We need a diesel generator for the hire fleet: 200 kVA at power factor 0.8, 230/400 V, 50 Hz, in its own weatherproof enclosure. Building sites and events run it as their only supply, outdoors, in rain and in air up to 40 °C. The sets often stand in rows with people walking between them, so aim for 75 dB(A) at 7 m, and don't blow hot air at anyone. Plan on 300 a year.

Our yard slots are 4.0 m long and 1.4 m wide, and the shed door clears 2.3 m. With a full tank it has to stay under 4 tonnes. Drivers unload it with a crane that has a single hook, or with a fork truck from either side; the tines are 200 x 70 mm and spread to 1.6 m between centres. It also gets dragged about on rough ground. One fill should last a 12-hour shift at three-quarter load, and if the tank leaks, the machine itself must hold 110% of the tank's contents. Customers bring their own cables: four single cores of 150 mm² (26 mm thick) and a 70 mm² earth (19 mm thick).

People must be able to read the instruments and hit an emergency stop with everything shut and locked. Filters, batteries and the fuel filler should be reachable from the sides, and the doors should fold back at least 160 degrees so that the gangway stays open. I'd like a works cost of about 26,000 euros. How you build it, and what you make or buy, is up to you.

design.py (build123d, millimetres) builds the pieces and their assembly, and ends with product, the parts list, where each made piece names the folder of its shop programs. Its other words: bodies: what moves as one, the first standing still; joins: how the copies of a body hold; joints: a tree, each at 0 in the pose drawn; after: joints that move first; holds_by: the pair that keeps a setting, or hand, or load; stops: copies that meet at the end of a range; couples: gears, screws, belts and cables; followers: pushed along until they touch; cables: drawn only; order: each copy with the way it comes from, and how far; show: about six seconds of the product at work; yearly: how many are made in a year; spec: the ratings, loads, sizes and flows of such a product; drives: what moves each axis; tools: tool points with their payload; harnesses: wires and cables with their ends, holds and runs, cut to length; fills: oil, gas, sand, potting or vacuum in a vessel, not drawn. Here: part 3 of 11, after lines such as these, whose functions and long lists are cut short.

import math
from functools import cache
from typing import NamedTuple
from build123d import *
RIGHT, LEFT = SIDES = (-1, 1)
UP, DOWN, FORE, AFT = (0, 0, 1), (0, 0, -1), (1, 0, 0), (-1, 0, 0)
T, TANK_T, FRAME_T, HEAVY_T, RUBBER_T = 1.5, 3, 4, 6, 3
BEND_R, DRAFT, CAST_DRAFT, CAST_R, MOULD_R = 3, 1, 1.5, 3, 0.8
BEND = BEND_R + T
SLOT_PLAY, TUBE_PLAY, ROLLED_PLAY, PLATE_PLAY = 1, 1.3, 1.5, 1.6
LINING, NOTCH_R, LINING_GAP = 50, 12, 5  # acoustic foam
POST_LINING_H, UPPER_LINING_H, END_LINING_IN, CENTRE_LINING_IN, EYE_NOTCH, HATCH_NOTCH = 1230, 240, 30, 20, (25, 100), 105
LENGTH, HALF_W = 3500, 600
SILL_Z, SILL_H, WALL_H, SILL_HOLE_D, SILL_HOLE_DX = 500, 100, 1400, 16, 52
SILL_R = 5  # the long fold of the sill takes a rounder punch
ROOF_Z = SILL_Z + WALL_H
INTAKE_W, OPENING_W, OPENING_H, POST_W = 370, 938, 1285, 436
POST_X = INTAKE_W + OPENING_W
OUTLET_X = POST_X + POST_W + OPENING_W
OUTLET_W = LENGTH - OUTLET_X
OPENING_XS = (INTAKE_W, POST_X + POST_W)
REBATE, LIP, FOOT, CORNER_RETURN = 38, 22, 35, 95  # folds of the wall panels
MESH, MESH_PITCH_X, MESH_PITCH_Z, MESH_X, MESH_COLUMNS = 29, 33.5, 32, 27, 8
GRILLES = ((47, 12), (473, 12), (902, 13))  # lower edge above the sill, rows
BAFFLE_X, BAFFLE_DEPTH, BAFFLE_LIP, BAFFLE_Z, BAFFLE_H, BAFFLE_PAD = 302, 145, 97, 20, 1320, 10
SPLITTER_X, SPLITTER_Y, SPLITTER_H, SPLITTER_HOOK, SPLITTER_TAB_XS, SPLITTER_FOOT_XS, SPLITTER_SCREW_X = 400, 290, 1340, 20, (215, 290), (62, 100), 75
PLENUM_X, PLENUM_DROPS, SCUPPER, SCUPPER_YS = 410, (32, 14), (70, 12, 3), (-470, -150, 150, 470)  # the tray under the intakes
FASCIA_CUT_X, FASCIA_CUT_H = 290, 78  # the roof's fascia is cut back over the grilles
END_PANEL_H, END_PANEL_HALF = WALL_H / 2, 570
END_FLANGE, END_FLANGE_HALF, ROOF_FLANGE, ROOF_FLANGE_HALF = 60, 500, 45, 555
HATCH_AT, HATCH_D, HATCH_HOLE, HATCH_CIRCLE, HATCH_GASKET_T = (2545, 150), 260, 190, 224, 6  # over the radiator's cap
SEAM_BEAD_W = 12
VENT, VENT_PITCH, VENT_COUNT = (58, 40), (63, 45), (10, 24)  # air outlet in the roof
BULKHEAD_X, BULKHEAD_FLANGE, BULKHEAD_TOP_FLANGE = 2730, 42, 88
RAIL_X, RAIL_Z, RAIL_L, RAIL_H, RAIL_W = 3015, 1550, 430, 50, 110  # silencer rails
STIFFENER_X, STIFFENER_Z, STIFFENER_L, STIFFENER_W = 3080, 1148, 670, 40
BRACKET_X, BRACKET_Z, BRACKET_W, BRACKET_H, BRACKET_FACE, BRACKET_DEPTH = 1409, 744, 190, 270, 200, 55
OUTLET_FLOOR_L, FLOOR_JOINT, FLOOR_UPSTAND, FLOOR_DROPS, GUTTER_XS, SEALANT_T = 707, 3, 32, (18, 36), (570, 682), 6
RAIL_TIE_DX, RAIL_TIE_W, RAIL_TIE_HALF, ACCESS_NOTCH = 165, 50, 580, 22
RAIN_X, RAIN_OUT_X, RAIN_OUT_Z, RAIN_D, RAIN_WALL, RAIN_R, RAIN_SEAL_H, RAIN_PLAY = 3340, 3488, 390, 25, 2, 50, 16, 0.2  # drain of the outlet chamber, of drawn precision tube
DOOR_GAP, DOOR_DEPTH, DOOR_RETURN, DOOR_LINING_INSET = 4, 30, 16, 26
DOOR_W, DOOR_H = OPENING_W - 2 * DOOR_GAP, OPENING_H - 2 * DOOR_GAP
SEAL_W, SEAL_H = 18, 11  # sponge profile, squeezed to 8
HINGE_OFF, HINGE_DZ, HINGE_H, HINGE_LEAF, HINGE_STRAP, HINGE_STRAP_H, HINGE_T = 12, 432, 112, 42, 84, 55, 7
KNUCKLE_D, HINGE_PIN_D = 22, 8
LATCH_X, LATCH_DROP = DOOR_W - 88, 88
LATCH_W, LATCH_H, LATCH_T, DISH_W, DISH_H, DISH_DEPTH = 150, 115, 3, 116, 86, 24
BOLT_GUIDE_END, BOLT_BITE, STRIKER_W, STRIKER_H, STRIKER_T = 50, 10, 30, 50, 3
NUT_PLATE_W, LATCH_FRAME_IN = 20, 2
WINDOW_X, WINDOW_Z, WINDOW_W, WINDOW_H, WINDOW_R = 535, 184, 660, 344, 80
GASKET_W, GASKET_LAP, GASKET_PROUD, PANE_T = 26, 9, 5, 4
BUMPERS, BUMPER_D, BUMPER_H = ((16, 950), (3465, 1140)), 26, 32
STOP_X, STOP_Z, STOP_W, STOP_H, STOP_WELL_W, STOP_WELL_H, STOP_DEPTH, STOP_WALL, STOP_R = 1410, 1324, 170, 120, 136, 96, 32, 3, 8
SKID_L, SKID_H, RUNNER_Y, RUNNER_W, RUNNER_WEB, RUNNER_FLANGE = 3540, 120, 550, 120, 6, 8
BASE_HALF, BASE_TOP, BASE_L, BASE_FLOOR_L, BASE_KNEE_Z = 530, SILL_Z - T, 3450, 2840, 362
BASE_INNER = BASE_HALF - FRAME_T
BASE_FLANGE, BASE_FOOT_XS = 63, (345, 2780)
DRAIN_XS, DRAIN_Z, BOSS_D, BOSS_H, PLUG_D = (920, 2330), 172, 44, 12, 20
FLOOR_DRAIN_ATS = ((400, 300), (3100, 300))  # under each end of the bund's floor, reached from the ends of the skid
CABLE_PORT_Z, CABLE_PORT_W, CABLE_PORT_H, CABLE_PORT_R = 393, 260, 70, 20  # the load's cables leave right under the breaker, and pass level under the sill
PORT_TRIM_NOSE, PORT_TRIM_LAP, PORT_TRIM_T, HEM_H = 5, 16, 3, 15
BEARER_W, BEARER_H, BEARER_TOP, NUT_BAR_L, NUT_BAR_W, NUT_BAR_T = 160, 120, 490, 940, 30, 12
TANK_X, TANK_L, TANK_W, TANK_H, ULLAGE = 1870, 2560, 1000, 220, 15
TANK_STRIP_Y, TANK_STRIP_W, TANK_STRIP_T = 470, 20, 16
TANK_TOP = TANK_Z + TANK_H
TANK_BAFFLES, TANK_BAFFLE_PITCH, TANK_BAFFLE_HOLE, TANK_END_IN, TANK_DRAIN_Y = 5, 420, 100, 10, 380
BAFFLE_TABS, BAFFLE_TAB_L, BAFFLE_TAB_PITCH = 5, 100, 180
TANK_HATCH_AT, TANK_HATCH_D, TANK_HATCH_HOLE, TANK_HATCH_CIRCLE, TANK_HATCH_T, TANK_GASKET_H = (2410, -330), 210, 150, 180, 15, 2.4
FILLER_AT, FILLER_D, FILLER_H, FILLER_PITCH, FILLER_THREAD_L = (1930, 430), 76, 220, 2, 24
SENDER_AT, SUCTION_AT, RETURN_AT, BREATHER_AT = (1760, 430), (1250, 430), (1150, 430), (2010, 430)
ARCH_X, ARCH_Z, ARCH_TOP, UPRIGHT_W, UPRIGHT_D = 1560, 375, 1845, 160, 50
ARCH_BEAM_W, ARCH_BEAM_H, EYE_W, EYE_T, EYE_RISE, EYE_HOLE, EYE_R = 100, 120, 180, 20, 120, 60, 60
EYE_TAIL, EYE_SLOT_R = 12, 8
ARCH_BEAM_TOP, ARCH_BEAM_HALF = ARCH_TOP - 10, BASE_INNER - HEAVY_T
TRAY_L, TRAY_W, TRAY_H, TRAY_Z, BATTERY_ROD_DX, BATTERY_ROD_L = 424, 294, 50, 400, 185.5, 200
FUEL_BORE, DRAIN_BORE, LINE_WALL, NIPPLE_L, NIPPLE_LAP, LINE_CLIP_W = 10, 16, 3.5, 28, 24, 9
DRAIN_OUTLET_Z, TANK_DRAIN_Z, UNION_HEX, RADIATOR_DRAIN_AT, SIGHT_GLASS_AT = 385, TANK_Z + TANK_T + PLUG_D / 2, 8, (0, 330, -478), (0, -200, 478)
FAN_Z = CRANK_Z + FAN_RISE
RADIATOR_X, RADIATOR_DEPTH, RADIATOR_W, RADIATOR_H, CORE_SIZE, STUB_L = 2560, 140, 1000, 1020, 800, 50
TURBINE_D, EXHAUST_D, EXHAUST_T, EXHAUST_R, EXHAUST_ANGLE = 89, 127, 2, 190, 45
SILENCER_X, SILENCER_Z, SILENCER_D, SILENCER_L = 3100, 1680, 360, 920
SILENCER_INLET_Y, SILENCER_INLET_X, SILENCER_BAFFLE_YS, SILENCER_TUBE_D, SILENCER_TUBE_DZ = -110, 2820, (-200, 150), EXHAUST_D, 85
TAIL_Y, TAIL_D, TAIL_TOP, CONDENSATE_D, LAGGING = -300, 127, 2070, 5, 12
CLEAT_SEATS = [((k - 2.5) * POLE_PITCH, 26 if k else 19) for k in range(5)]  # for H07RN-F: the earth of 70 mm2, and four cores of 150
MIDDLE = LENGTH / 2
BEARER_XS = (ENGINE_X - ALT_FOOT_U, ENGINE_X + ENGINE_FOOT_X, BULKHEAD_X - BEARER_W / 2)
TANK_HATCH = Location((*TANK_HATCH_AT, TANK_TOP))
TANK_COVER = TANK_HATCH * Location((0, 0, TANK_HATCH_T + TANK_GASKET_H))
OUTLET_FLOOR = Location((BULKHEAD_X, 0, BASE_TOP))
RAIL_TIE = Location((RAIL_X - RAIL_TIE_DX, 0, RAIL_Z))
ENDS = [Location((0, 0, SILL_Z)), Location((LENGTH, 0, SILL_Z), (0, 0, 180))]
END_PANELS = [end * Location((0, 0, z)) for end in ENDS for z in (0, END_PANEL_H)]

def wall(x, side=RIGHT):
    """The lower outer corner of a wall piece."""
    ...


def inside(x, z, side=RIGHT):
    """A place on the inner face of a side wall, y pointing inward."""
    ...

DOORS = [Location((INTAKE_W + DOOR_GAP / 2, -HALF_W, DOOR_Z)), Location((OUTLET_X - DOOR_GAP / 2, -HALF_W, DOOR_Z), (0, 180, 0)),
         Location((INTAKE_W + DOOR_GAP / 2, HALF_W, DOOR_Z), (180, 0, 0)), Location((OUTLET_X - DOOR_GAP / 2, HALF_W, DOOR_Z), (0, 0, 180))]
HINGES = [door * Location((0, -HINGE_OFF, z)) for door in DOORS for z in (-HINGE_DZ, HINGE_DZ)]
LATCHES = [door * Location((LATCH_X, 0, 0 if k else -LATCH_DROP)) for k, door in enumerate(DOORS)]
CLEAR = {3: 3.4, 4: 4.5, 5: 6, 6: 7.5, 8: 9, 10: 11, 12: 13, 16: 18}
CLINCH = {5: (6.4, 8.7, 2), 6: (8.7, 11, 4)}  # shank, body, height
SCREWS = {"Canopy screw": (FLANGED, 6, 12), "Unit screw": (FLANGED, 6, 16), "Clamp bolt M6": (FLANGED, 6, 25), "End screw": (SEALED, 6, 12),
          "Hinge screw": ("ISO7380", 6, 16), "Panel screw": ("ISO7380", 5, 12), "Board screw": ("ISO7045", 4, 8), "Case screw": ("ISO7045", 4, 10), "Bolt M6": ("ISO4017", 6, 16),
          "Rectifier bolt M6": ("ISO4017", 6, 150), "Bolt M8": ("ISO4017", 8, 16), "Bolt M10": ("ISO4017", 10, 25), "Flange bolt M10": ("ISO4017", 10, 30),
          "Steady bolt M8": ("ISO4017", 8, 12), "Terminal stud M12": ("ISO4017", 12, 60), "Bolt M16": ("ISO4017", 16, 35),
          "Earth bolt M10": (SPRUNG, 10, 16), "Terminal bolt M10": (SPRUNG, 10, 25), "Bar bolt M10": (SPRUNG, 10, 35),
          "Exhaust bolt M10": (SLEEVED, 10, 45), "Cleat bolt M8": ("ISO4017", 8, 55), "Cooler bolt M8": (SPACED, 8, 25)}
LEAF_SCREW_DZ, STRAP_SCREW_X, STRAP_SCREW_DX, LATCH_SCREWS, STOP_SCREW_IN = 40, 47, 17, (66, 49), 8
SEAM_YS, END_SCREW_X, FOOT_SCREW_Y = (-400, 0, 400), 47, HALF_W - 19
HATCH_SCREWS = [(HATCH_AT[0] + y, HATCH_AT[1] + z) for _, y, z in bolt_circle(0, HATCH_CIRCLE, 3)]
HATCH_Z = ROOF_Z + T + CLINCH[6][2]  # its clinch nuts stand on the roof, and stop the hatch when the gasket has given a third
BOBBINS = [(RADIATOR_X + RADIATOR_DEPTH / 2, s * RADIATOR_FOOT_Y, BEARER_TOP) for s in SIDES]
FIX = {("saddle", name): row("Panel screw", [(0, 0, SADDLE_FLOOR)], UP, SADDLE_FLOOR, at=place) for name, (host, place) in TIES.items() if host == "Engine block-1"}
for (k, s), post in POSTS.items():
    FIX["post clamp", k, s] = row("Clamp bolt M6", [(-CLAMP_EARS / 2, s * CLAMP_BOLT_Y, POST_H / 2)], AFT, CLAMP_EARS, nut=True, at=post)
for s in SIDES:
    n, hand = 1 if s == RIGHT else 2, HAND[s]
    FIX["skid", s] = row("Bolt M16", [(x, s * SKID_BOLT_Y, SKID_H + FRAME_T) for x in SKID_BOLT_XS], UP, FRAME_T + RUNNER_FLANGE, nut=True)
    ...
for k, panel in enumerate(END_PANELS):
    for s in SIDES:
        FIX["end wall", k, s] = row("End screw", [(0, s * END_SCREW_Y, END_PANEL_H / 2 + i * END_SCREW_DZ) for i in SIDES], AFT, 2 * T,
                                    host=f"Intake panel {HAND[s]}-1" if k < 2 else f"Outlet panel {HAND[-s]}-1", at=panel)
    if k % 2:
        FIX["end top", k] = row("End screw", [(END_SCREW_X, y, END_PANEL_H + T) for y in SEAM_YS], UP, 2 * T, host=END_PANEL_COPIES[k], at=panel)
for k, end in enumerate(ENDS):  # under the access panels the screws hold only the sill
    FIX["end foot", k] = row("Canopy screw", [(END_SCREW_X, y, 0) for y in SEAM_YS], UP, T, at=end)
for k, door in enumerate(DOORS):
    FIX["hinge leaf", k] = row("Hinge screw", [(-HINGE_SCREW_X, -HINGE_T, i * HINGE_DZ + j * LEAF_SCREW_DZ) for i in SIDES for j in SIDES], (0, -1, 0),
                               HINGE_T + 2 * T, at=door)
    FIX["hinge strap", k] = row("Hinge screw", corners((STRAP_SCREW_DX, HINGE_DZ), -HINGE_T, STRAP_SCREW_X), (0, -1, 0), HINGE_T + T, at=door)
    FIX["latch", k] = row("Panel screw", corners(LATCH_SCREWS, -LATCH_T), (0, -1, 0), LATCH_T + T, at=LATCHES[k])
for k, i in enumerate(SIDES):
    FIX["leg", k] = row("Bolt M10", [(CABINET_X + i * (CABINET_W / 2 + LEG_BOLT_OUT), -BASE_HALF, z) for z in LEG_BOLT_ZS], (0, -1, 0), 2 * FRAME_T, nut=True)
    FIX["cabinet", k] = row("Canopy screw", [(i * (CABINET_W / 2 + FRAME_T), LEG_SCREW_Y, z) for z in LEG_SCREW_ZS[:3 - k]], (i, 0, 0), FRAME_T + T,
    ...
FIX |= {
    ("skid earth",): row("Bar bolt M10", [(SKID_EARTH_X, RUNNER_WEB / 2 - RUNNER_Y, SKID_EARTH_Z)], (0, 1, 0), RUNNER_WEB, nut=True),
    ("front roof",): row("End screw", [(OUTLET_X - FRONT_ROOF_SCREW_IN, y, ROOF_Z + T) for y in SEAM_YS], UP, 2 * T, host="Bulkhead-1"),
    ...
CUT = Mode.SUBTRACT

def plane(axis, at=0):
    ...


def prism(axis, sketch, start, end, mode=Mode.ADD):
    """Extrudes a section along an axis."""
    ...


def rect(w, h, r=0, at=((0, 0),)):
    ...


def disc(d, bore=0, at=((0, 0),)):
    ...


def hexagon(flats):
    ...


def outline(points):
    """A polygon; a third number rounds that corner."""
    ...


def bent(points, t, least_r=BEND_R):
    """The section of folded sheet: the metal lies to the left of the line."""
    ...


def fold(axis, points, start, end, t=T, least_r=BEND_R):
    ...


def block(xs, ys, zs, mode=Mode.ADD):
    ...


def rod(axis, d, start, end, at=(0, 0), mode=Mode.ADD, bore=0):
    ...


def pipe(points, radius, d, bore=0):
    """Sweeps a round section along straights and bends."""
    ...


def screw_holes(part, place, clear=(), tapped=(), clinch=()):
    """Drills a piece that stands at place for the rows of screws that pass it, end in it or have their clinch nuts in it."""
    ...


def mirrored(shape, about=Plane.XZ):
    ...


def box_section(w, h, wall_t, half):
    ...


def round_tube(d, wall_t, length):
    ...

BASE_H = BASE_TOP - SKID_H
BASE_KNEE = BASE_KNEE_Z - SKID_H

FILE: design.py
def make_cable_port_trim():
    """A round-nosed channel over the cut edge of the port"""
    def port(grow):
        return rect(CABLE_PORT_W + 2 * grow, CABLE_PORT_H + 2 * grow, CABLE_PORT_R + grow)
    with BuildPart() as part:
        prism("Z", port(PORT_TRIM_LAP), -FRAME_T - PORT_TRIM_T, PORT_TRIM_T)
        prism("Z", port(-PORT_TRIM_NOSE), -FRAME_T - PORT_TRIM_T, PORT_TRIM_T, CUT)
        fillet([edge for face in part.faces().filter_by(Axis.Z) for edge in face.inner_wires()[0].edges()], FRAME_T)
        prism("Z", port(2 * PORT_TRIM_LAP) - port(0), -FRAME_T, 0, CUT)
    return part.part


def make_cable_flap():
    """Slit rubber that closes round the load cables"""
    with BuildPart() as part:
        prism("Z", rect(CABLE_PORT_W + 2 * CABLE_PORT_R, CABLE_PORT_H + 2 * CABLE_PORT_R, CABLE_PORT_R), 0, RUBBER_T)
        prism("Z", rect(CABLE_PORT_W - 10, RUBBER_T), 0, RUBBER_T, CUT)
        prism("Z", rect(RUBBER_T, CABLE_PORT_H - 10, at=[(x, 0) for x, _ in CLEAT_SEATS]), 0, RUBBER_T, CUT)
    return part.part


def make_spill_tray():
    end = [(BASE_FLOOR_L / 2, 0), (BASE_L / 2, BASE_KNEE), (BASE_L / 2, BASE_H), (BASE_L / 2 - END_FLANGE, BASE_H)]
    with BuildPart() as part:
        fold("Y", [(-x, z) for x, z in end[::-1]] + end, -BASE_INNER, BASE_INNER, TANK_T)
        screw_holes(part, Location((MIDDLE, 0, SKID_H)), tapped=["end foot", "outlet floor", "splitter foot"])
        rod("X", RAIN_D + RAIN_PLAY, BASE_L / 2 - TANK_T, BASE_L / 2, (0, RAIN_OUT_Z - SKID_H), CUT)
        prism("Z", disc(PLUG_D + 4, at=[(x - MIDDLE, y) for x, y in FLOOR_DRAIN_ATS]), 0, TANK_T, CUT)
        prism("X", rect(*SCUPPER, [(y, BASE_H - PLENUM_DROPS[0] + T + SCUPPER[1] / 2) for y in SCUPPER_YS]), -BASE_L / 2, TANK_T - BASE_L / 2, CUT)
    return part.part


def make_base_gusset():
    w, h, snipe = BASE_FLANGE - 3, BASE_H - 2 * FRAME_T, 10
    with BuildPart() as part:
        prism("X", outline([(-w, 0), (-snipe, 0), (0, snipe), (0, h - snipe), (-snipe, h), (-w, h)]), -HEAVY_T / 2, HEAVY_T / 2)
    return part.part


def bearer(x, studs=()):
    """A cross member of the base"""
    with BuildPart() as part:
        fold("Y", [(BEARER_W / 2, -BEARER_H), (BEARER_W / 2, 0), (-BEARER_W / 2, 0), (-BEARER_W / 2, -BEARER_H)], -BASE_INNER, BASE_INNER, HEAVY_T)
        screw_holes(part, Location((x, 0, BEARER_TOP)), clear=["mount base"], tapped=["bulkhead foot"])
        for stud_x, y, _ in studs:
            rod("Z", CLEAR[10], -HEAVY_T, 0, (stud_x - x, y), CUT)
    return part.part


def make_alternator_bearer():
    return bearer(BEARER_XS[0])


def make_engine_bearer():
    return bearer(BEARER_XS[1])


def make_radiator_bearer():
    return bearer(BEARER_XS[2], BOBBINS)


NUT_BAR_YS = sorted([p.Y for p in FIX["mount base",].points] + [y for _, y, _ in BOBBINS])


def make_nut_bar():
    """Carries the threads under a bearer, and is tapped to fit any of the three"""
    with BuildPart() as part:
        prism("Z", rect(NUT_BAR_W, NUT_BAR_L), -NUT_BAR_T, 0)
        prism("Z", disc(10, at=[(0, y) for y in NUT_BAR_YS]), -NUT_BAR_T, 0, CUT)
    return part.part


def make_threaded_boss():
    """Welding boss, M20 x 1.5."""
    with BuildPart() as part:
        rod("Z", BOSS_D, 0, BOSS_H)
        chamfer(part.edges().sort_by(Axis.Z)[-1], 1)
        rod("Z", PLUG_D, 0, BOSS_H, mode=CUT)
    return part.part


def make_drain_plug():
    with BuildPart() as part:
        rod("Z", PLUG_D, -BOSS_H, 0)
        rod("Z", 27, 0, 4)
        prism("Z", hexagon(19), 4, 12)
    return part.part


def make_battery_tray():
    x, y, bend = TRAY_L / 2, TRAY_W / 2, 2 * FRAME_T
    with BuildPart() as part:
        fold("Y", [(-x, TRAY_H), (-x, 0), (x, 0), (x, TRAY_H)], bend - y, y - bend, FRAME_T)
        fold("X", [(-y, TRAY_H), (-y, 0), (y, 0), (y, TRAY_H)], bend - x, x - bend, FRAME_T)
        prism("Z", disc(CLEAR[10], at=[(s * BATTERY_ROD_DX, 0) for s in SIDES]), 0, FRAME_T, CUT)
    return part.part


# Fuel tank

TANK_PORTS = (SENDER_AT, SUCTION_AT, RETURN_AT, BREATHER_AT)
TANK_END_DX = TANK_L / 2 - TANK_END_IN
TANK_BAFFLE_DXS = [p.position.X for p in GridLocations(TANK_BAFFLE_PITCH, 0, TANK_BAFFLES, 1)]
BAFFLE_TAB_YS = [p.position.X for p in GridLocations(BAFFLE_TAB_PITCH, 0, BAFFLE_TABS, 1)]
TANK_DRAIN = Location((TANK_X - TANK_END_DX - TANK_T / 2, TANK_DRAIN_Y, TANK_DRAIN_Z), (0, 0, 180))  # its bore is level with the floor


def make_tank_tub():
    y, h = TANK_W / 2, TANK_H - TANK_T
    with BuildPart() as part:
        fold("X", [(-y, h), (-y, 0), (y, 0), (y, h)], -TANK_L / 2, TANK_L / 2, TANK_T)
        block((-TANK_L / 2, -TANK_END_DX - TANK_T / 2), (TANK_DRAIN_Y - BOSS_D / 2, TANK_DRAIN_Y + BOSS_D / 2), (0, TANK_T), CUT)  # for the drain's boss
    return part.part


def make_tank_end():
    y, h = TANK_W / 2 - TANK_T, TANK_H - TANK_T
    with BuildPart() as part:
        prism("X", outline([(-y, TANK_T, TANK_T), (y, TANK_T, TANK_T), (y, h), (-y, h)]), -TANK_T / 2, TANK_T / 2)
    return part.part


def make_tank_drain_end():
    with BuildPart() as part:
        add(make_tank_end())
        with BuildSketch(Plane.YZ), Locations((TANK_DRAIN_Y, TANK_T)):
            SlotOverall(2 * PLUG_D + 4, PLUG_D + 4, rotation=90)
        extrude(amount=TANK_T, both=True, mode=CUT)
    return part.part


def make_tank_strip():
    """Lifts the tank off the bund's floor, so that it drains and dries beneath."""
    with BuildPart() as part:
        prism("Z", rect(TANK_L, TANK_STRIP_W), -TANK_STRIP_T, 0)
    return part.part


def make_tank_baffle():
    """Its tabs stand in slots of the lid and are welded from outside, so that it stays the lid against the leak test's 0.2 bar."""
    y, h, snipe = TANK_W / 2 - TANK_T, TANK_H - TANK_T, 40
    with BuildPart() as part:
        half = [(y - snipe, TANK_T), (y, TANK_T + snipe), (y, h - snipe), (y - snipe, h)]
        prism("X", outline(half + [(-v, z) for v, z in half[::-1]]), -TANK_T / 2, TANK_T / 2)
        prism("X", disc(TANK_BAFFLE_HOLE, at=[(k * TANK_W / 4, TANK_H / 2) for k in (-1, 0, 1)]), -TANK_T, TANK_T, CUT)
        prism("X", rect(BAFFLE_TAB_L, 2 * TANK_T, at=[(v, h) for v in BAFFLE_TAB_YS]), -TANK_T / 2, TANK_T / 2)
    return part.part


def make_tank_lid():
    with BuildPart() as part:
        prism("Z", rect(TANK_L, TANK_W - TANK_T), 0, TANK_T)
        prism("Z", disc(PLUG_D + 4, at=[(x - TANK_X, y) for x, y in TANK_PORTS]), 0, TANK_T, CUT)
        rod("Z", FILLER_D + TUBE_PLAY, 0, TANK_T, (FILLER_AT[0] - TANK_X + TUBE_PLAY / 2, FILLER_AT[1]), CUT)
        rod("Z", TANK_HATCH_HOLE, 0, TANK_T, (TANK_HATCH_AT[0] - TANK_X, TANK_HATCH_AT[1]), CUT)
        prism("Z", rect(TANK_T + SLOT_PLAY, BAFFLE_TAB_L + SLOT_PLAY, at=[(x, y) for x in TANK_BAFFLE_DXS for y in BAFFLE_TAB_YS]), 0, TANK_T, CUT)
    return part.part


def make_tank_hatch_ring():
    with BuildPart() as part:
        rod("Z", TANK_HATCH_D, 0, TANK_HATCH_T, bore=TANK_HATCH_HOLE)
        screw_holes(part, TANK_HATCH, tapped=["tank hatch"])
    return part.part


def make_tank_hatch_cover():
    """Comes off to flush the tank toward its drain."""
    with BuildPart() as part:
        rod("Z", TANK_HATCH_D, 0, TANK_T)
        screw_holes(part, TANK_COVER, clear=["tank hatch"])
    return part.part


def make_tank_hatch_gasket():
    with BuildPart() as part:
        rod("Z", TANK_HATCH_D, 0, RUBBER_T, bore=TANK_HATCH_HOLE)
        screw_holes(part, TANK_COVER, clear=["tank hatch"])
    return part.part


FILLER = Location((*FILLER_AT, TANK_TOP - TANK_T - ULLAGE))


def make_filler_neck():
    """It dips below the lid, and so keeps 7% of the tank free for the fuel to swell."""
    return round_tube(FILLER_D, TANK_T, FILLER_H)


def make_filler_cap():
    with BuildPart() as part:
        rod("Z", FILLER_D + 16, -18, 8)
        fillet(part.edges().sort_by(Axis.Z)[-1], 4)
        prism("Z", rect(70, 12, 4), 8, 22)
        rod("Z", FILLER_D, -18, 0, mode=CUT)
    return part.part


LEVEL_SENDER, LEVEL_SOCKET = Location((*SENDER_AT, TANK_TOP + BOSS_H)), Plane((0, -44, 23), UP, (0, -1, 0))


def make_level_sender():
    with BuildPart() as part:
        rod("Z", 16, -TANK_H, 0)
        rod("Z", PLUG_D, -BOSS_H, 0)
        prism("Z", hexagon(30), 0, 12)
        rod("Z", 56, 12, 34)
        extrude(LEVEL_SOCKET * rect(16, 21, 3), -20)
        deutsch_socket(LEVEL_SOCKET)
    return part.part


def make_dip_tube():
    with BuildPart() as part:
        rod("Z", FUEL_BORE, 10 - TANK_H, BOSS_H + NIPPLE_L)
        rod("Z", PLUG_D, -BOSS_H, 0)
        prism("Z", hexagon(27), 0, BOSS_H)
        rod("Z", FUEL_BORE - 2, 10 - TANK_H, BOSS_H + NIPPLE_L, mode=CUT)
    return part.part


def make_tank_breather():
    foot = -BOSS_H - TANK_T - ULLAGE
    with BuildPart() as part:
        rod("Z", 17, foot, 0)
        rod("Z", PLUG_D, -BOSS_H, FILLER_H)
        prism("Z", hexagon(27), 0, 12)
        rod("Z", 44, FILLER_H, FILLER_H + 25)
        rod("Z", 14, foot, FILLER_H + 18, mode=CUT)
        rod("X", 1.5, 0, PLUG_D, (0, foot + ULLAGE), CUT)
        rod("X", 8, -22, 22, (0, FILLER_H + 10), CUT)
    return part.part


# Lifting arch

def make_arch_upright():
    x = UPRIGHT_W / 2
    with BuildPart() as part:
        fold("Z", [(-x, UPRIGHT_D), (-x, 0), (x, 0), (x, UPRIGHT_D)], 0, ARCH_TOP - ARCH_Z, HEAVY_T)
        screw_holes(part, Location((ARCH_X, -BASE_INNER, ARCH_Z)), clear=["arch"])
    return part.part


EYE_SLOT = (EYE_T + PLATE_PLAY, EYE_W + 2 * EYE_SLOT_R, EYE_SLOT_R)


def make_arch_beam():
    with BuildPart() as part:
        add(box_section(ARCH_BEAM_W, ARCH_BEAM_H, HEAVY_T, ARCH_BEAM_HALF))
        prism("Z", rect(*EYE_SLOT, [(PLATE_PLAY / 2, 0)]), -ARCH_BEAM_H / 2, ARCH_BEAM_H / 2, CUT)
    return part.part


def make_lifting_eye():
    """Passes through the beam, and is welded all round to its top and its bottom."""
    with BuildPart() as part:
        with BuildSketch(Plane.YZ):
            Polygon((-EYE_W / 2, 0), (EYE_W / 2, 0), (EYE_R, EYE_RISE), (-EYE_R, EYE_RISE), align=None)
            Rectangle(EYE_W, ARCH_BEAM_H + EYE_TAIL, align=(Align.CENTER, Align.MAX))
            with Locations((0, EYE_RISE)):
                Circle(EYE_R)
                Circle(EYE_HOLE / 2, mode=CUT)
        extrude(amount=EYE_T / 2, both=True)
    return part.part


# Canopy walls: x along the set, y inward from the outer face, z up from the sill

def wall_foot(x0, x1):
    fold("X", [(0, LIP), (0, 0), (FOOT, 0)], x0 + BEND, x1 - BEND)


@cache
def side_sill(k):
    """In two lengths, which butt at the centre post's rear edge and are stitch-welded from inside."""
    with BuildPart() as part:
        fold("X", [(REBATE - T, 0), (0, 0), (0, -SILL_H)], *(0, POST_X, LENGTH)[k:k + 2], T, SILL_R)
        fold("X", [(REBATE, LIP), (REBATE, 0), (LIP, 0)], OPENING_XS[k] + LIP + 1, OPENING_XS[k] + OPENING_W - LIP - 1)
        screw_holes(part, wall(0), clear=["intake foot", "post foot", "outlet foot"])
        if k:
            rod("Y", SILL_HOLE_D, 0, T, (OPENING_XS[k] + SILL_HOLE_DX, -SILL_H / 2), CUT)
    return part.part


def make_rear_sill_right():
    """Its lower edge is hemmed inward, because the load's cables pass under it"""
    with BuildPart() as part:
        add(side_sill(0))
        block((0, POST_X), (0, T), (-SILL_H, 2 * T - SILL_H), CUT)
        with BuildSketch(plane("X", 2 * T)), Locations((2 * T, 2 * T - SILL_H)):
            Circle(2 * T)
            Circle(T, mode=CUT)
            Rectangle(4 * T, 2 * T, align=(Align.CENTER, Align.MIN), mode=CUT)
            with Locations((T, 0)):
                Rectangle(T, HEM_H - 2 * T, align=Align.MIN)
        extrude(amount=POST_X - 2 * T)
    return part.part


def make_rear_sill_left():
    return mirrored(side_sill(0))


def make_front_sill_right():
    return side_sill(1)


def make_front_sill_left():
    return mirrored(side_sill(1))


def make_end_sill():
    with BuildPart() as part:
        fold("Y", [(END_FLANGE, 0), (0, 0), (0, -SILL_H)], REBATE - HALF_W, HALF_W - REBATE, T, SILL_R)
        block((0, T), (T - HALF_W, HALF_W - T), (-SILL_H, -SILL_R - T))
        screw_holes(part, ENDS[0], clear=["end foot"])
    return part.part


def bumper_hole(x, z):
    rod("Y", CLINCH[6][0], 0, T, (x, z - SILL_Z), CUT)


@cache
def make_intake_panel_right():
    mesh = [(MESH_X + MESH / 2 + i * MESH_PITCH_X, z + MESH / 2 + k * MESH_PITCH_Z) for z, count in GRILLES for k in range(count) for i in range(MESH_COLUMNS)]
    with BuildPart() as part:
        fold("Z", [(T, CORNER_RETURN), (T, 0), (INTAKE_W, 0), (INTAKE_W, REBATE), (INTAKE_W + LIP, REBATE)], BEND, WALL_H - BEND_R)
        wall_foot(T, INTAKE_W)
        screw_holes(part, wall(0), clear=["intake foot", "baffle", "hinge leaf"], clinch=["rear fascia", "end wall"])
        bumper_hole(*BUMPERS[0])
        prism("Y", rect(MESH, MESH, at=mesh), -T, 2 * T, CUT)
    return part.part


def make_intake_panel_left():
    return mirrored(make_intake_panel_right())


@cache
def make_intake_baffle_right():
    with BuildPart() as part:
        fold("Z", [(-BAFFLE_LIP, BAFFLE_DEPTH), (0, BAFFLE_DEPTH), (0, T), (INTAKE_W - BAFFLE_X - 2 * BEND, T)], BAFFLE_Z, BAFFLE_Z + BAFFLE_H)
        screw_holes(part, wall(BAFFLE_X), clear=["hinge leaf"], clinch=["baffle"])
    return part.part


def make_intake_baffle_left():
    return mirrored(make_intake_baffle_right())


def splitter(side):
    return Location((0, side * SPLITTER_Y, BASE_TOP))


@cache
def make_intake_splitter_left():
    """Stands across every straight way from the grille into the machine room. The air turns along it; the rain strikes it,
    and its hooked edge leads that down to the tray. Two tabs are spot-welded to the baffle"""
    rear, hook, gap, h = T + LINING, SPLITTER_HOOK, HALF_W - BAFFLE_DEPTH - T - SPLITTER_Y, SPLITTER_H
    seam = SILL_Z + END_PANEL_H - BASE_TOP
    with BuildPart() as part:
        fold("Z", [(rear, -hook), (rear, 0), (SPLITTER_X, 0), (SPLITTER_X - hook / 2, hook)][::-1], BEND, h - BEND)
        for z in (0, seam):  # for the flanges of the end panels
            prism("Y", rect(2 * (SPLITTER_FOOT_XS[0] - rear), END_LINING_IN, at=[(rear, z)]), -hook, 0, CUT)
        fold("X", [(-T, LIP), (-T, 0), (FOOT, 0)], *SPLITTER_FOOT_XS)
        fold("X", [(-T, LIP), (-T, 0), (gap, 0), (gap, END_FLANGE)], *SPLITTER_TAB_XS)
        fold("X", [(gap, h - END_FLANGE), (gap, h), (-T, h), (-T, h - LIP)], *SPLITTER_TAB_XS)
        screw_holes(part, splitter(LEFT), clear=["splitter foot"])
    return part.part


def make_intake_splitter_right():
    return mirrored(make_intake_splitter_left())


def make_plenum_tray():
    """Welded into the base under both intakes. It keeps their rain out of the bund, and falls to the scuppers behind the end sill"""
    rear = MIDDLE - BASE_L / 2 + TANK_T
    with BuildPart() as part:
        fold("Y", [(rear, -PLENUM_DROPS[0]), (rear + END_FLANGE, -PLENUM_DROPS[0]), (PLENUM_X, -PLENUM_DROPS[1]), (PLENUM_X, 0)], -BASE_INNER, BASE_INNER)
    return part.part

@cache
def centre_post():
    with BuildPart() as part:
        fold("Z", [(-LIP, REBATE), (0, REBATE), (0, 0), (POST_W, 0), (POST_W, REBATE), (POST_W + LIP, REBATE)], BEND, WALL_H - BEND_R)
        wall_foot(0, POST_W)
        screw_holes(part, wall(POST_X), clear=["post foot", "post bracket"], clinch=["centre fascia"])
    return part.part


def make_centre_post_right():
    with BuildPart() as part:
        add(centre_post())
        prism("Y", rect(STOP_WELL_W + 1, STOP_WELL_H + 1, STOP_R, [(STOP_X - POST_X, STOP_Z - SILL_Z)]), 0, T, CUT)
        screw_holes(part, wall(POST_X), clinch=["stop well"])
    return part.part


def make_centre_post_left():
    return mirrored(centre_post())


def make_post_bracket():
    """Stiffens the post below the latch; on the left it carries the fuel prefilter"""
    a, b = BRACKET_H / 2, BRACKET_FACE / 2
    with BuildPart() as part:
        fold("X", [(0, a), (0, b), (BRACKET_DEPTH - T, b), (BRACKET_DEPTH - T, -b), (0, -b), (0, -a)], -BRACKET_W / 2, BRACKET_W / 2)
        screw_holes(part, inside(BRACKET_X, BRACKET_Z, LEFT), clinch=["post bracket", "prefilter"])
    return part.part


@cache
def make_outlet_panel_right():
    with BuildPart() as part:
        fold("Z", [(-LIP, REBATE), (0, REBATE), (0, 0), (OUTLET_W - T, 0), (OUTLET_W - T, CORNER_RETURN)], BEND, WALL_H)
        wall_foot(0, OUTLET_W - T)
        screw_holes(part, wall(OUTLET_X), clear=["outlet foot", "bulkhead side", "grille side", "stiffener", "rail", "hinge leaf"], clinch=["end wall"])
        bumper_hole(BUMPERS[1][0] - OUTLET_X, BUMPERS[1][1])
    return part.part


def make_outlet_panel_left():
    return mirrored(make_outlet_panel_right())


def make_panel_stiffener():
    with BuildPart() as part:
        fold("X", [(STIFFENER_W, STIFFENER_W / 2), (0, STIFFENER_W / 2), (0, -STIFFENER_W / 2)], -STIFFENER_L / 2, STIFFENER_L / 2)
        screw_holes(part, inside(STIFFENER_X, STIFFENER_Z), clinch=["stiffener"])
    return part.part


def make_silencer_rail():
    with BuildPart() as part:
        fold("X", [(RAIL_W, 0), (0, 0), (0, -RAIL_H)], -RAIL_L / 2, RAIL_L / 2, HEAVY_T)
        for s in SIDES:  # drilled to fit either side
            screw_holes(part, inside(RAIL_X, RAIL_Z, s), tapped=["rail", "silencer", "rail tie"])
    return part.part


def make_rail_tie():
    """Joins the two rails into a frame, so that the silencer's weight doesn't twist the walls"""
    x = RAIL_TIE_W / 2
    with BuildPart() as part:
        fold("Y", [(-x, RAIL_TIE_W), (-x, 0), (x, 0)], -RAIL_TIE_HALF, RAIL_TIE_HALF, FRAME_T)
        screw_holes(part, RAIL_TIE, clear=["rail tie"])
    return part.part


def end_sheet():
    with BuildPart() as part:
        fold("Y", [(END_FLANGE, END_PANEL_H), (0, END_PANEL_H), (0, 0), (END_FLANGE, 0)], -END_FLANGE_HALF, END_FLANGE_HALF)
        block((0, T), (-END_PANEL_HALF, END_PANEL_HALF), (BEND, END_PANEL_H - BEND))
        screw_holes(part, END_PANELS[0], clear=["end wall"])
    return part.part


def make_end_panel():
    with BuildPart() as part:
        add(end_sheet())
        screw_holes(part, END_PANELS[1], clinch=["end top"])
    return part.part


def make_access_panel():
    """Its four outside screws open the way to the diodes at one end, the radiator at the other, and the rain drains.
    Its foot is notched round the sill's screws"""
    with BuildPart() as part:
        add(end_sheet())
        prism("Z", rect(2 * (END_FLANGE - END_SCREW_X) + ACCESS_NOTCH, ACCESS_NOTCH, 8, [(END_FLANGE, y) for y in SEAM_YS]), 0, T, CUT)
    return part.part


def make_bulkhead():
    """Parts the engine room from the outlet chamber"""
    y, top = HALF_W - T, ROOF_Z - BEARER_TOP
    with BuildPart() as part:
        fold("Z", [(-BULKHEAD_FLANGE, -y), (0, -y), (0, y), (-BULKHEAD_FLANGE, y)], SILL_Z - BEARER_TOP + 5, top - BEND)
        fold("Y", [(0, top - LIP), (0, top), (-BULKHEAD_TOP_FLANGE, top)], -ROOF_FLANGE_HALF, ROOF_FLANGE_HALF)
        fold("Y", [(-BULKHEAD_FLANGE, 0), (0, 0), (0, LIP)], 4 - BASE_INNER, BASE_INNER - 4)
        prism("X", rect(CORE_SIZE, CORE_SIZE, 10, [(0, FAN_Z - BEARER_TOP)]), -T, 0, CUT)
        rod("X", EXHAUST_D + 3 * LAGGING, -T, 0, (SILENCER_INLET_Y, SILENCER_Z - BEARER_TOP), CUT)
        screw_holes(part, Location((BULKHEAD_X, 0, BEARER_TOP)), clear=["bulkhead foot", "steadies", "hinge leaf", "hanger"],
                    clinch=["bulkhead side", "front roof", "grille top", "floor upstand"])
    return part.part


FLOOR_HALF = BASE_INNER - FLOOR_JOINT
FLOOR_LINE = [(0, FLOOR_UPSTAND), (0, -FLOOR_DROPS[0]), *((x, -FLOOR_DROPS[1]) for x in GUTTER_XS), (GUTTER_XS[1], 0), (OUTLET_FLOOR_L, 0)]


def make_outlet_floor():
    """A tray, sunk between the base's beams, which leads the rain from the outlet grille down to a drained gutter"""
    with BuildPart() as part:
        fold("Y", FLOOR_LINE, -FLOOR_HALF, FLOOR_HALF)
        rod("Z", RAIN_D - 2 * RAIN_WALL, -FLOOR_DROPS[1], 0, (RAIN_X - BULKHEAD_X, 0), CUT)
        screw_holes(part, OUTLET_FLOOR, clear=["outlet floor", "floor upstand"])
    return part.part


def make_floor_sealant():
    """A bead all round the tray, and a dam under the bulkhead from the tray to each wall."""
    edge, wall_y, joint = FLOOR_HALF - SEALANT_T, HALF_W - T, OUTLET_FLOOR_L + FLOOR_JOINT
    ledge = [(BASE_INNER, -SILL_H), (BASE_INNER, 0, 2 * FRAME_T), (HALF_W - REBATE + T, 0), (HALF_W - REBATE + T, T), (HALF_W - FOOT, T), (HALF_W - FOOT, 2 * T),
             (wall_y, 2 * T, BEND_R), (wall_y, SILL_H), (HALF_W, SILL_H), (HALF_W, -SILL_H)]  # beam, sill and the wall's foot
    with BuildPart() as part:
        fold("Y", FLOOR_LINE, edge, BASE_INNER + 2 * FRAME_T, SEALANT_T)
        block((0, SEALANT_T), (edge, wall_y), (-2 * FRAME_T, 2 * SEALANT_T))
        block((0, SEALANT_T), (0, BASE_INNER), (FLOOR_UPSTAND - T, FLOOR_UPSTAND + FLOOR_JOINT))
        block((OUTLET_FLOOR_L - T, joint), (0, HALF_W - REBATE), (0, FLOOR_JOINT))
        prism("X", outline(ledge), 0, joint, CUT)
        prism("Y", bent(FLOOR_LINE, T), 0, FLOOR_HALF, CUT)
        mirror(about=Plane.XZ)
    return part.part


RAIN_PIPE = Location((RAIN_X, 0, RAIN_OUT_Z))
RAIN_PATH = [(0, 0, BASE_TOP - FLOOR_DROPS[1] - RAIN_OUT_Z - RUBBER_T), (0, 0, 0), (RAIN_OUT_X - RAIN_X, 0, 0)]


def make_rain_pipe():
    """From the outlet floor through the end of the base; it ends behind the sill"""
    with BuildPart() as part:
        pipe(RAIN_PATH, RAIN_R, RAIN_D, RAIN_D - 2 * RAIN_WALL)
    return part.part


def make_rain_pipe_seal():
    """Caps the pipe; the floor squeezes it by a fifth."""
    with BuildPart() as part:
        rod("Z", RAIN_D + 4 * RUBBER_T, RUBBER_T - RAIN_SEAL_H, RUBBER_T / 0.8, bore=RAIN_D - 2 * RAIN_WALL)
        rod("Z", RAIN_D, -RAIN_SEAL_H, 0, mode=CUT)
    return part.part


# Roof: x from each panel's rear edge, z from its underside. The fascia laps over the walls

ROOF_HALF, FASCIA = HALF_W + T, WALL_H - OPENING_H


def roof(x):
    return Location((x, 0, ROOF_Z))


def roof_section(drop, x0, x1):
    fold("X", [(ROOF_HALF, -drop), (ROOF_HALF, T), (-ROOF_HALF, T), (-ROOF_HALF, -drop)], x0, x1)


def door_head(x):
    """The fascia's return over a door on each side, with the lip for the seal."""
    y = HALF_W - REBATE
    for s in SIDES:
        fold("X", [(s * (y + T), -FASCIA), (s * ROOF_HALF, -FASCIA), (s * ROOF_HALF, LIP - FASCIA)][::s], x + 0.5, x + OPENING_W - 0.5)
        fold("X", [(s * y, -FASCIA - LIP), (s * y, -FASCIA), (s * (y + LIP), -FASCIA)][::s], x + LIP + 1, x + OPENING_W - LIP - 1)


def roof_flange(x, toward):
    """The flange by which two roof panels are bolted together, with a relief at each end."""
    block((x - toward * (BEND + T), x), (-ROOF_FLANGE_HALF - T, ROOF_FLANGE_HALF + T), (0, T), CUT)
    fold("Y", [(x, -ROOF_FLANGE), (x, T), (x - toward * LIP, T)][::toward], -ROOF_FLANGE_HALF, ROOF_FLANGE_HALF)


def make_rear_roof():
    with BuildPart() as part:
        roof_section(FASCIA - BEND, 0, POST_X - 0.5)
        prism("Y", outline([(0, -FASCIA_CUT_H), (0, BEND - FASCIA), (INTAKE_W - 5, BEND - FASCIA), (FASCIA_CUT_X, -FASCIA_CUT_H)]), -ROOF_HALF, ROOF_HALF, CUT)
        door_head(INTAKE_W)
        roof_flange(POST_X, 1)
        screw_holes(part, roof(0), clear=["rear fascia", "end top", "roof seam"])
    return part.part


def make_centre_roof():
    with BuildPart() as part:
        roof_section(FASCIA, 0.5, POST_W - 0.5)
        roof_flange(0, -1)
        roof_flange(POST_W, 1)
        prism("Z", rect(EYE_T + 6, EYE_W - 15, 3, [(ARCH_X - POST_X, 0)]), 0, T, CUT)
        screw_holes(part, roof(POST_X), clear=["centre fascia"], clinch=["roof seam"])
    return part.part


def make_front_roof():
    with BuildPart() as part:
        roof_section(FASCIA - BEND, 0.5, OPENING_W - 0.5)
        door_head(0)
        roof_flange(0, -1)
        rod("Z", HATCH_HOLE, 0, T, (HATCH_AT[0] - OPENING_XS[1], HATCH_AT[1]), CUT)
        screw_holes(part, roof(OPENING_XS[1]), clear=["front roof", "roof seam"])
        prism("Z", disc(CLINCH[6][0], at=[(x - OPENING_XS[1], y) for x, y in HATCH_SCREWS]), 0, T, CUT)
    return part.part


HATCH = Location((*HATCH_AT, HATCH_Z))


def make_coolant_hatch():
    with BuildPart() as part:
        rod("Z", HATCH_D, 0, T)
        screw_holes(part, HATCH, clear=["hatch"])
    return part.part


def make_hatch_gasket():
    with BuildPart() as part:
        rod("Z", HATCH_D, 0, HATCH_GASKET_T, bore=HATCH_HOLE)
        prism("Z", disc(CLINCH[6][1], at=[(x - HATCH_AT[0], y - HATCH_AT[1]) for x, y in HATCH_SCREWS]), 0, HATCH_GASKET_T, CUT)
    return part.part


def make_roof_sealant():
    """A bead in the groove between two roof panels, carried round both eaves"""
    y = ROOF_HALF + T
    with BuildPart() as part:
        block((-BEND_R, BEND_R), (-ROOF_FLANGE_HALF, ROOF_FLANGE_HALF), (-T, T))
        prism("Y", disc(2 * BEND, at=[(i * BEND, -BEND_R) for i in SIDES]), -HALF_W, HALF_W, CUT)
        fold("X", [(y, -2 * BEND), (y, 2 * T), (-y, 2 * T), (-y, -2 * BEND)], -SEAM_BEAD_W / 2, SEAM_BEAD_W / 2, T, BEND)
    return part.part


def make_grille_sealant():
    """A bead over the joint of front roof and grille, which runs on along both walls until it is past the bulkhead"""
    y = ROOF_HALF + T
    with BuildPart() as part:
        fold("X", [(y, -2 * BEND), (y, 2 * T), (0, 2 * T)], -SEAM_BEAD_W / 2, 0.5, T, BEND)
        fold("X", [(ROOF_HALF, -2 * BEND), (ROOF_HALF, T), (0, T)], -0.5, 0.5)
        block((0, SEAM_BEAD_W / 2), (0, HALF_W - T), (T, 2 * T))
        prism("X", outline([(HALF_W - SEAM_BEAD_W, T), (HALF_W - T - BEND, T), (HALF_W - T - BEND, 0), (HALF_W, 0), (HALF_W, 2 * T, 2), (HALF_W - SEAM_BEAD_W, 2 * T)]),
              0, BULKHEAD_X - OUTLET_X + 4)
        mirror(about=Plane.XZ)
    return part.part


def make_eave_sealant():
    """A bead under the roof's rear edge: it fills the groove over the end panel, and the slots over the two corners"""
    y = HALF_W
    with BuildPart() as part:
        prism("X", outline([(-y, -BEND), (y, -BEND), (y, 0, BEND_R), (-y, 0, BEND_R)]), 0, BEND)
        rod("Y", 2 * BEND, -END_FLANGE_HALF, END_FLANGE_HALF, (BEND, -BEND), CUT)
        block((BEND_R, BEND), (-END_FLANGE_HALF, END_FLANGE_HALF), (-BEND, 0), CUT)
        for s in SIDES:
            block((T, BEND), (s * (y - CORNER_RETURN), s * y), (-BEND, -BEND_R), CUT)
    return part.part


def make_eye_gasket():
    with BuildPart() as part:
        prism("Z", rect(EYE_T + 50, EYE_W + 30, 15), 0, RUBBER_T)
        prism("Z", rect(EYE_T - 1, EYE_W - 35), 0, RUBBER_T, CUT)  # stretched over the eye
    return part.part


def make_outlet_grille():
    y, tail = HALF_W - T, (SILENCER_X - OUTLET_X, TAIL_Y)
    vents = [(tail[0] + p.position.X, p.position.Y) for p in GridLocations(*VENT_PITCH, *VENT_COUNT)]
    with BuildPart() as part:
        block((0.5, OUTLET_W), (BEND - y, y - BEND), (0, T))
        fold("X", [(y, -FASCIA), (y, T), (-y, T), (-y, -FASCIA)], BULKHEAD_X - OUTLET_X + 4, OUTLET_W - 14)
        rod("Z", TAIL_D + 20, 0, T, tail, CUT)
        screw_holes(part, roof(OUTLET_X), clear=["grille top", "end top"], clinch=["grille side"])
        prism("Z", rect(*VENT, at=[v for v in vents if math.dist(v, tail) > TAIL_D - 5]), -T, 2 * T, CUT)
    return part.part


# Linings, drawn flat

def lining(w, h, notches=(), t=LINING):
    """A foam pad from its lower left corner; notches are (x0, x1, y0, y1)."""
    with BuildPart() as part:
        block((0, w), (0, h), (0, t))
        for x0, x1, y0, y1 in notches:
            prism("Z", rect(x1 - x0, y1 - y0, NOTCH_R, [((x0 + x1) / 2, (y0 + y1) / 2)]), 0, t, CUT)
    return part.part


LINING_Z, ROOF_LINING_W, LINING_MARGIN, OUTLET_LINING_L = SILL_Z + 40, 1090, 65, 690


def on_wall(x, z, side):
    """Where a pad lies on a side wall."""
    return Location((x, side * (HALF_W - T) + (LINING if side == RIGHT else 0), z), (90, 0, 0))


def make_end_lining():
    return lining(2 * END_FLANGE_HALF, END_PANEL_H - 2 * END_LINING_IN)


def make_post_lining():
    bracket = (-LINING, BRACKET_W + 2 * LINING_GAP, -LINING, BRACKET_Z + BRACKET_H / 2 + LINING_GAP - LINING_Z)
    stop = (-LINING, STOP_W + 4 * LINING_GAP, *(STOP_Z + i * (STOP_H / 2 + 2 * LINING_GAP) - LINING_Z for i in SIDES))
    return lining(POST_W - 2 * LINING_GAP, POST_LINING_H, [bracket, stop])


def make_lower_outlet_lining():
    return lining(OUTLET_LINING_L, STIFFENER_Z - STIFFENER_W / 2 - BEND_R - LINING_Z)


def make_upper_outlet_lining():
    return lining(OUTLET_LINING_L, UPPER_LINING_H)


def make_baffle_lining():
    return lining(BAFFLE_DEPTH - LINING_GAP - BEND_R, BAFFLE_H, t=BAFFLE_PAD)


def make_rear_roof_lining():
    return lining(POST_X - 2 * LINING_MARGIN, ROOF_LINING_W)


def make_centre_roof_lining():
    x, y, (dx, dy) = ARCH_X - POST_X - CENTRE_LINING_IN, ROOF_LINING_W / 2, EYE_NOTCH
    return lining(POST_W - 2 * CENTRE_LINING_IN, ROOF_LINING_W, [(x - dx, x + dx, y - dy, y + dy)])


def make_front_roof_lining():
    x, y, w = HATCH_AT[0] - OPENING_XS[1] - LINING_MARGIN, HATCH_AT[1] + ROOF_LINING_W / 2, OPENING_W - 2 * LINING_MARGIN
    return lining(w, ROOF_LINING_W, [(x - HATCH_NOTCH, w + LINING, y - HATCH_NOTCH, y + HATCH_NOTCH)])


# Doors: x from the hinge gap toward the latch, y inward, z from the middle

DOOR_X0, DOOR_X1 = DOOR_GAP / 2, DOOR_GAP / 2 + DOOR_W


def window(inset):
    return rect(WINDOW_W - 2 * inset, WINDOW_H - 2 * inset, WINDOW_R - inset)


def door_leaf(k):
    x0, x1, z, y, lip = DOOR_X0, DOOR_X1, DOOR_H / 2, DOOR_DEPTH, DOOR_RETURN
    with BuildPart() as part:
        fold("Z", [(x0 + lip, y), (x0, y), (x0, 0), (x1, 0), (x1, y), (x1 - lip, y)], BEND - z, z - BEND)
        fold("X", [(y - BEND, z), (0, z), (0, -z), (y - BEND, -z)], x0 + BEND, x1 - BEND)
        fold("X", [(y, z - lip), (y, z), (0, z), (0, -z), (y, -z), (y, lip - z)], x0 + y + lip, x1 - y - lip)  # returns end clear of the punch
        prism("Y", rect(DISH_W + 1, DISH_H + 1, 8, [(LATCH_X, 0 if k else -LATCH_DROP)]), 0, T, CUT)
        screw_holes(part, DOORS[k], clear=["hinge strap", "latch"])
    return part.part


def make_control_door():
    with BuildPart() as part:
        add(door_leaf(0))
        prism("Y", Location((WINDOW_X, WINDOW_Z)) * window(GASKET_LAP), 0, T, CUT)
    return part.part


def make_service_door():
    return door_leaf(1)


def door_lining(latch_z):
    with BuildPart() as part:
        block((DOOR_X0 + DOOR_LINING_INSET, DOOR_X1 - DOOR_LINING_INSET), (0, LINING), (DOOR_LINING_INSET - DOOR_H / 2, DOOR_H / 2 - DOOR_LINING_INSET))
        prism("Y", rect(LATCH_W + 20, LATCH_H + 20, NOTCH_R, [(LATCH_X, latch_z)]), 0, LINING, CUT)
        prism("Y", rect(2 * HINGE_STRAP, HINGE_STRAP_H, NOTCH_R, [(0, s * HINGE_DZ) for s in SIDES]), 0, LINING, CUT)
    return part.part


def make_control_door_lining():
    with BuildPart() as part:
        add(door_lining(-LATCH_DROP))
        prism("Y", Location((WINDOW_X, WINDOW_Z)) * window(-2), 0, LINING, CUT)
    return part.part


def make_service_door_lining():
    return door_lining(0)


def make_window_gasket():
    """H profile: the outer groove takes the door's skin, the inner one the pane."""
    with BuildPart() as part:
        prism("Y", window(0), -GASKET_PROUD, 0)
        fillet(part.edges().group_by(Axis.Y)[0], 3)
        prism("Y", window(GASKET_LAP), 0, T)
        prism("Y", window(0), T, T + GASKET_PROUD)
        prism("Y", window(GASKET_W), -GASKET_PROUD, T + GASKET_PROUD, CUT)
        prism("Y", window(GASKET_W - GASKET_LAP), (T - PANE_T) / 2, (T + PANE_T) / 2, CUT)
    return part.part


def make_window_pane():
    with BuildPart() as part:
        prism("Y", window(GASKET_W - GASKET_LAP), (T - PANE_T) / 2, (T + PANE_T) / 2)
    return part.part


def make_door_seal():
    with BuildPart() as part:
        prism("Y", rect(OPENING_W - 2 * BEND_R, OPENING_H - 2 * BEND_R, 12), -SEAL_H, 0)
        prism("Y", rect(OPENING_W - 2 * (BEND_R + SEAL_W), OPENING_H - 2 * (BEND_R + SEAL_W), 4), -SEAL_H, 0, CUT)
    return part.part


def make_hinge_leaf():
    """The half on the canopy, with its two knuckles and the pin, about the pin's axis."""
    with BuildPart() as part:
        prism("Y", outline([(-HINGE_LEAF, -HINGE_H / 2, 14), (-13, -HINGE_H / 2), (-13, HINGE_H / 2), (-HINGE_LEAF, HINGE_H / 2, 14)]), HINGE_OFF - HINGE_T, HINGE_OFF)
        for s in SIDES:
            zs = sorted((s * (HINGE_STRAP_H / 2 + 0.2), s * HINGE_H / 2))
            rod("Z", KNUCKLE_D, *zs)
            prism("Z", outline([(-18, HINGE_OFF), (-18, HINGE_OFF - HINGE_T), (-7, -7), (-3, 0), (-3, HINGE_OFF)]), *zs)
        rod("Z", HINGE_PIN_D, -HINGE_H / 2, HINGE_H / 2)
        screw_holes(part, HINGES[0], clear=["hinge leaf"])
    return part.part


def make_hinge_strap():
    z = HINGE_STRAP_H / 2
    with BuildPart() as part:
        prism("Y", outline([(13, -z), (HINGE_STRAP, -z, 20), (HINGE_STRAP, z, 20), (13, z)]), HINGE_OFF - HINGE_T, HINGE_OFF)
        rod("Z", KNUCKLE_D, -z, z)
        prism("Z", outline([(3, HINGE_OFF), (3, 0), (7, -7), (21, HINGE_OFF - HINGE_T), (21, HINGE_OFF)]), -z, z)
        rod("Z", HINGE_PIN_D + 0.2, -z, z, mode=CUT)
        screw_holes(part, HINGES[0], clear=["hinge strap"])
    return part.part


def nut_plate(half):
    """Spot-welded behind the skin; it takes two screws of a hinge"""
    with BuildPart() as part:
        prism("Y", rect(2 * half + NUT_PLATE_W, NUT_PLATE_W, 3), 0, HEAVY_T)
        prism("Y", disc(SCREWS["Hinge screw"][1], at=[(i * half, 0) for i in SIDES]), 0, HEAVY_T, CUT)
    return part.part


def make_leaf_nut_plate():
    return nut_plate(LEAF_SCREW_DZ)


def make_strap_nut_plate():
    return nut_plate(STRAP_SCREW_DX)


def make_latch_frame():
    """Spot-welded behind the door's skin; it takes the latch's screws"""
    with BuildPart() as part:
        prism("Y", rect(LATCH_W - 2 * LATCH_FRAME_IN, LATCH_H, 6), T, T + TANK_T)
        prism("Y", rect(DISH_W + 1, DISH_H + 1, 8), T, T + TANK_T, CUT)
        screw_holes(part, LATCHES[0], tapped=["latch"])
    return part.part


def make_latch_striker():
    """Spot-welded behind the post's lip. It stands out so far that the bolt passes clear of the seal"""
    with BuildPart() as part:
        prism("Y", rect(STRIKER_W, STRIKER_H, 3, [(STRIKER_W / 2, 0)]), 0, STRIKER_T)
    return part.part


BOLT_Y = REBATE + T + STRIKER_T
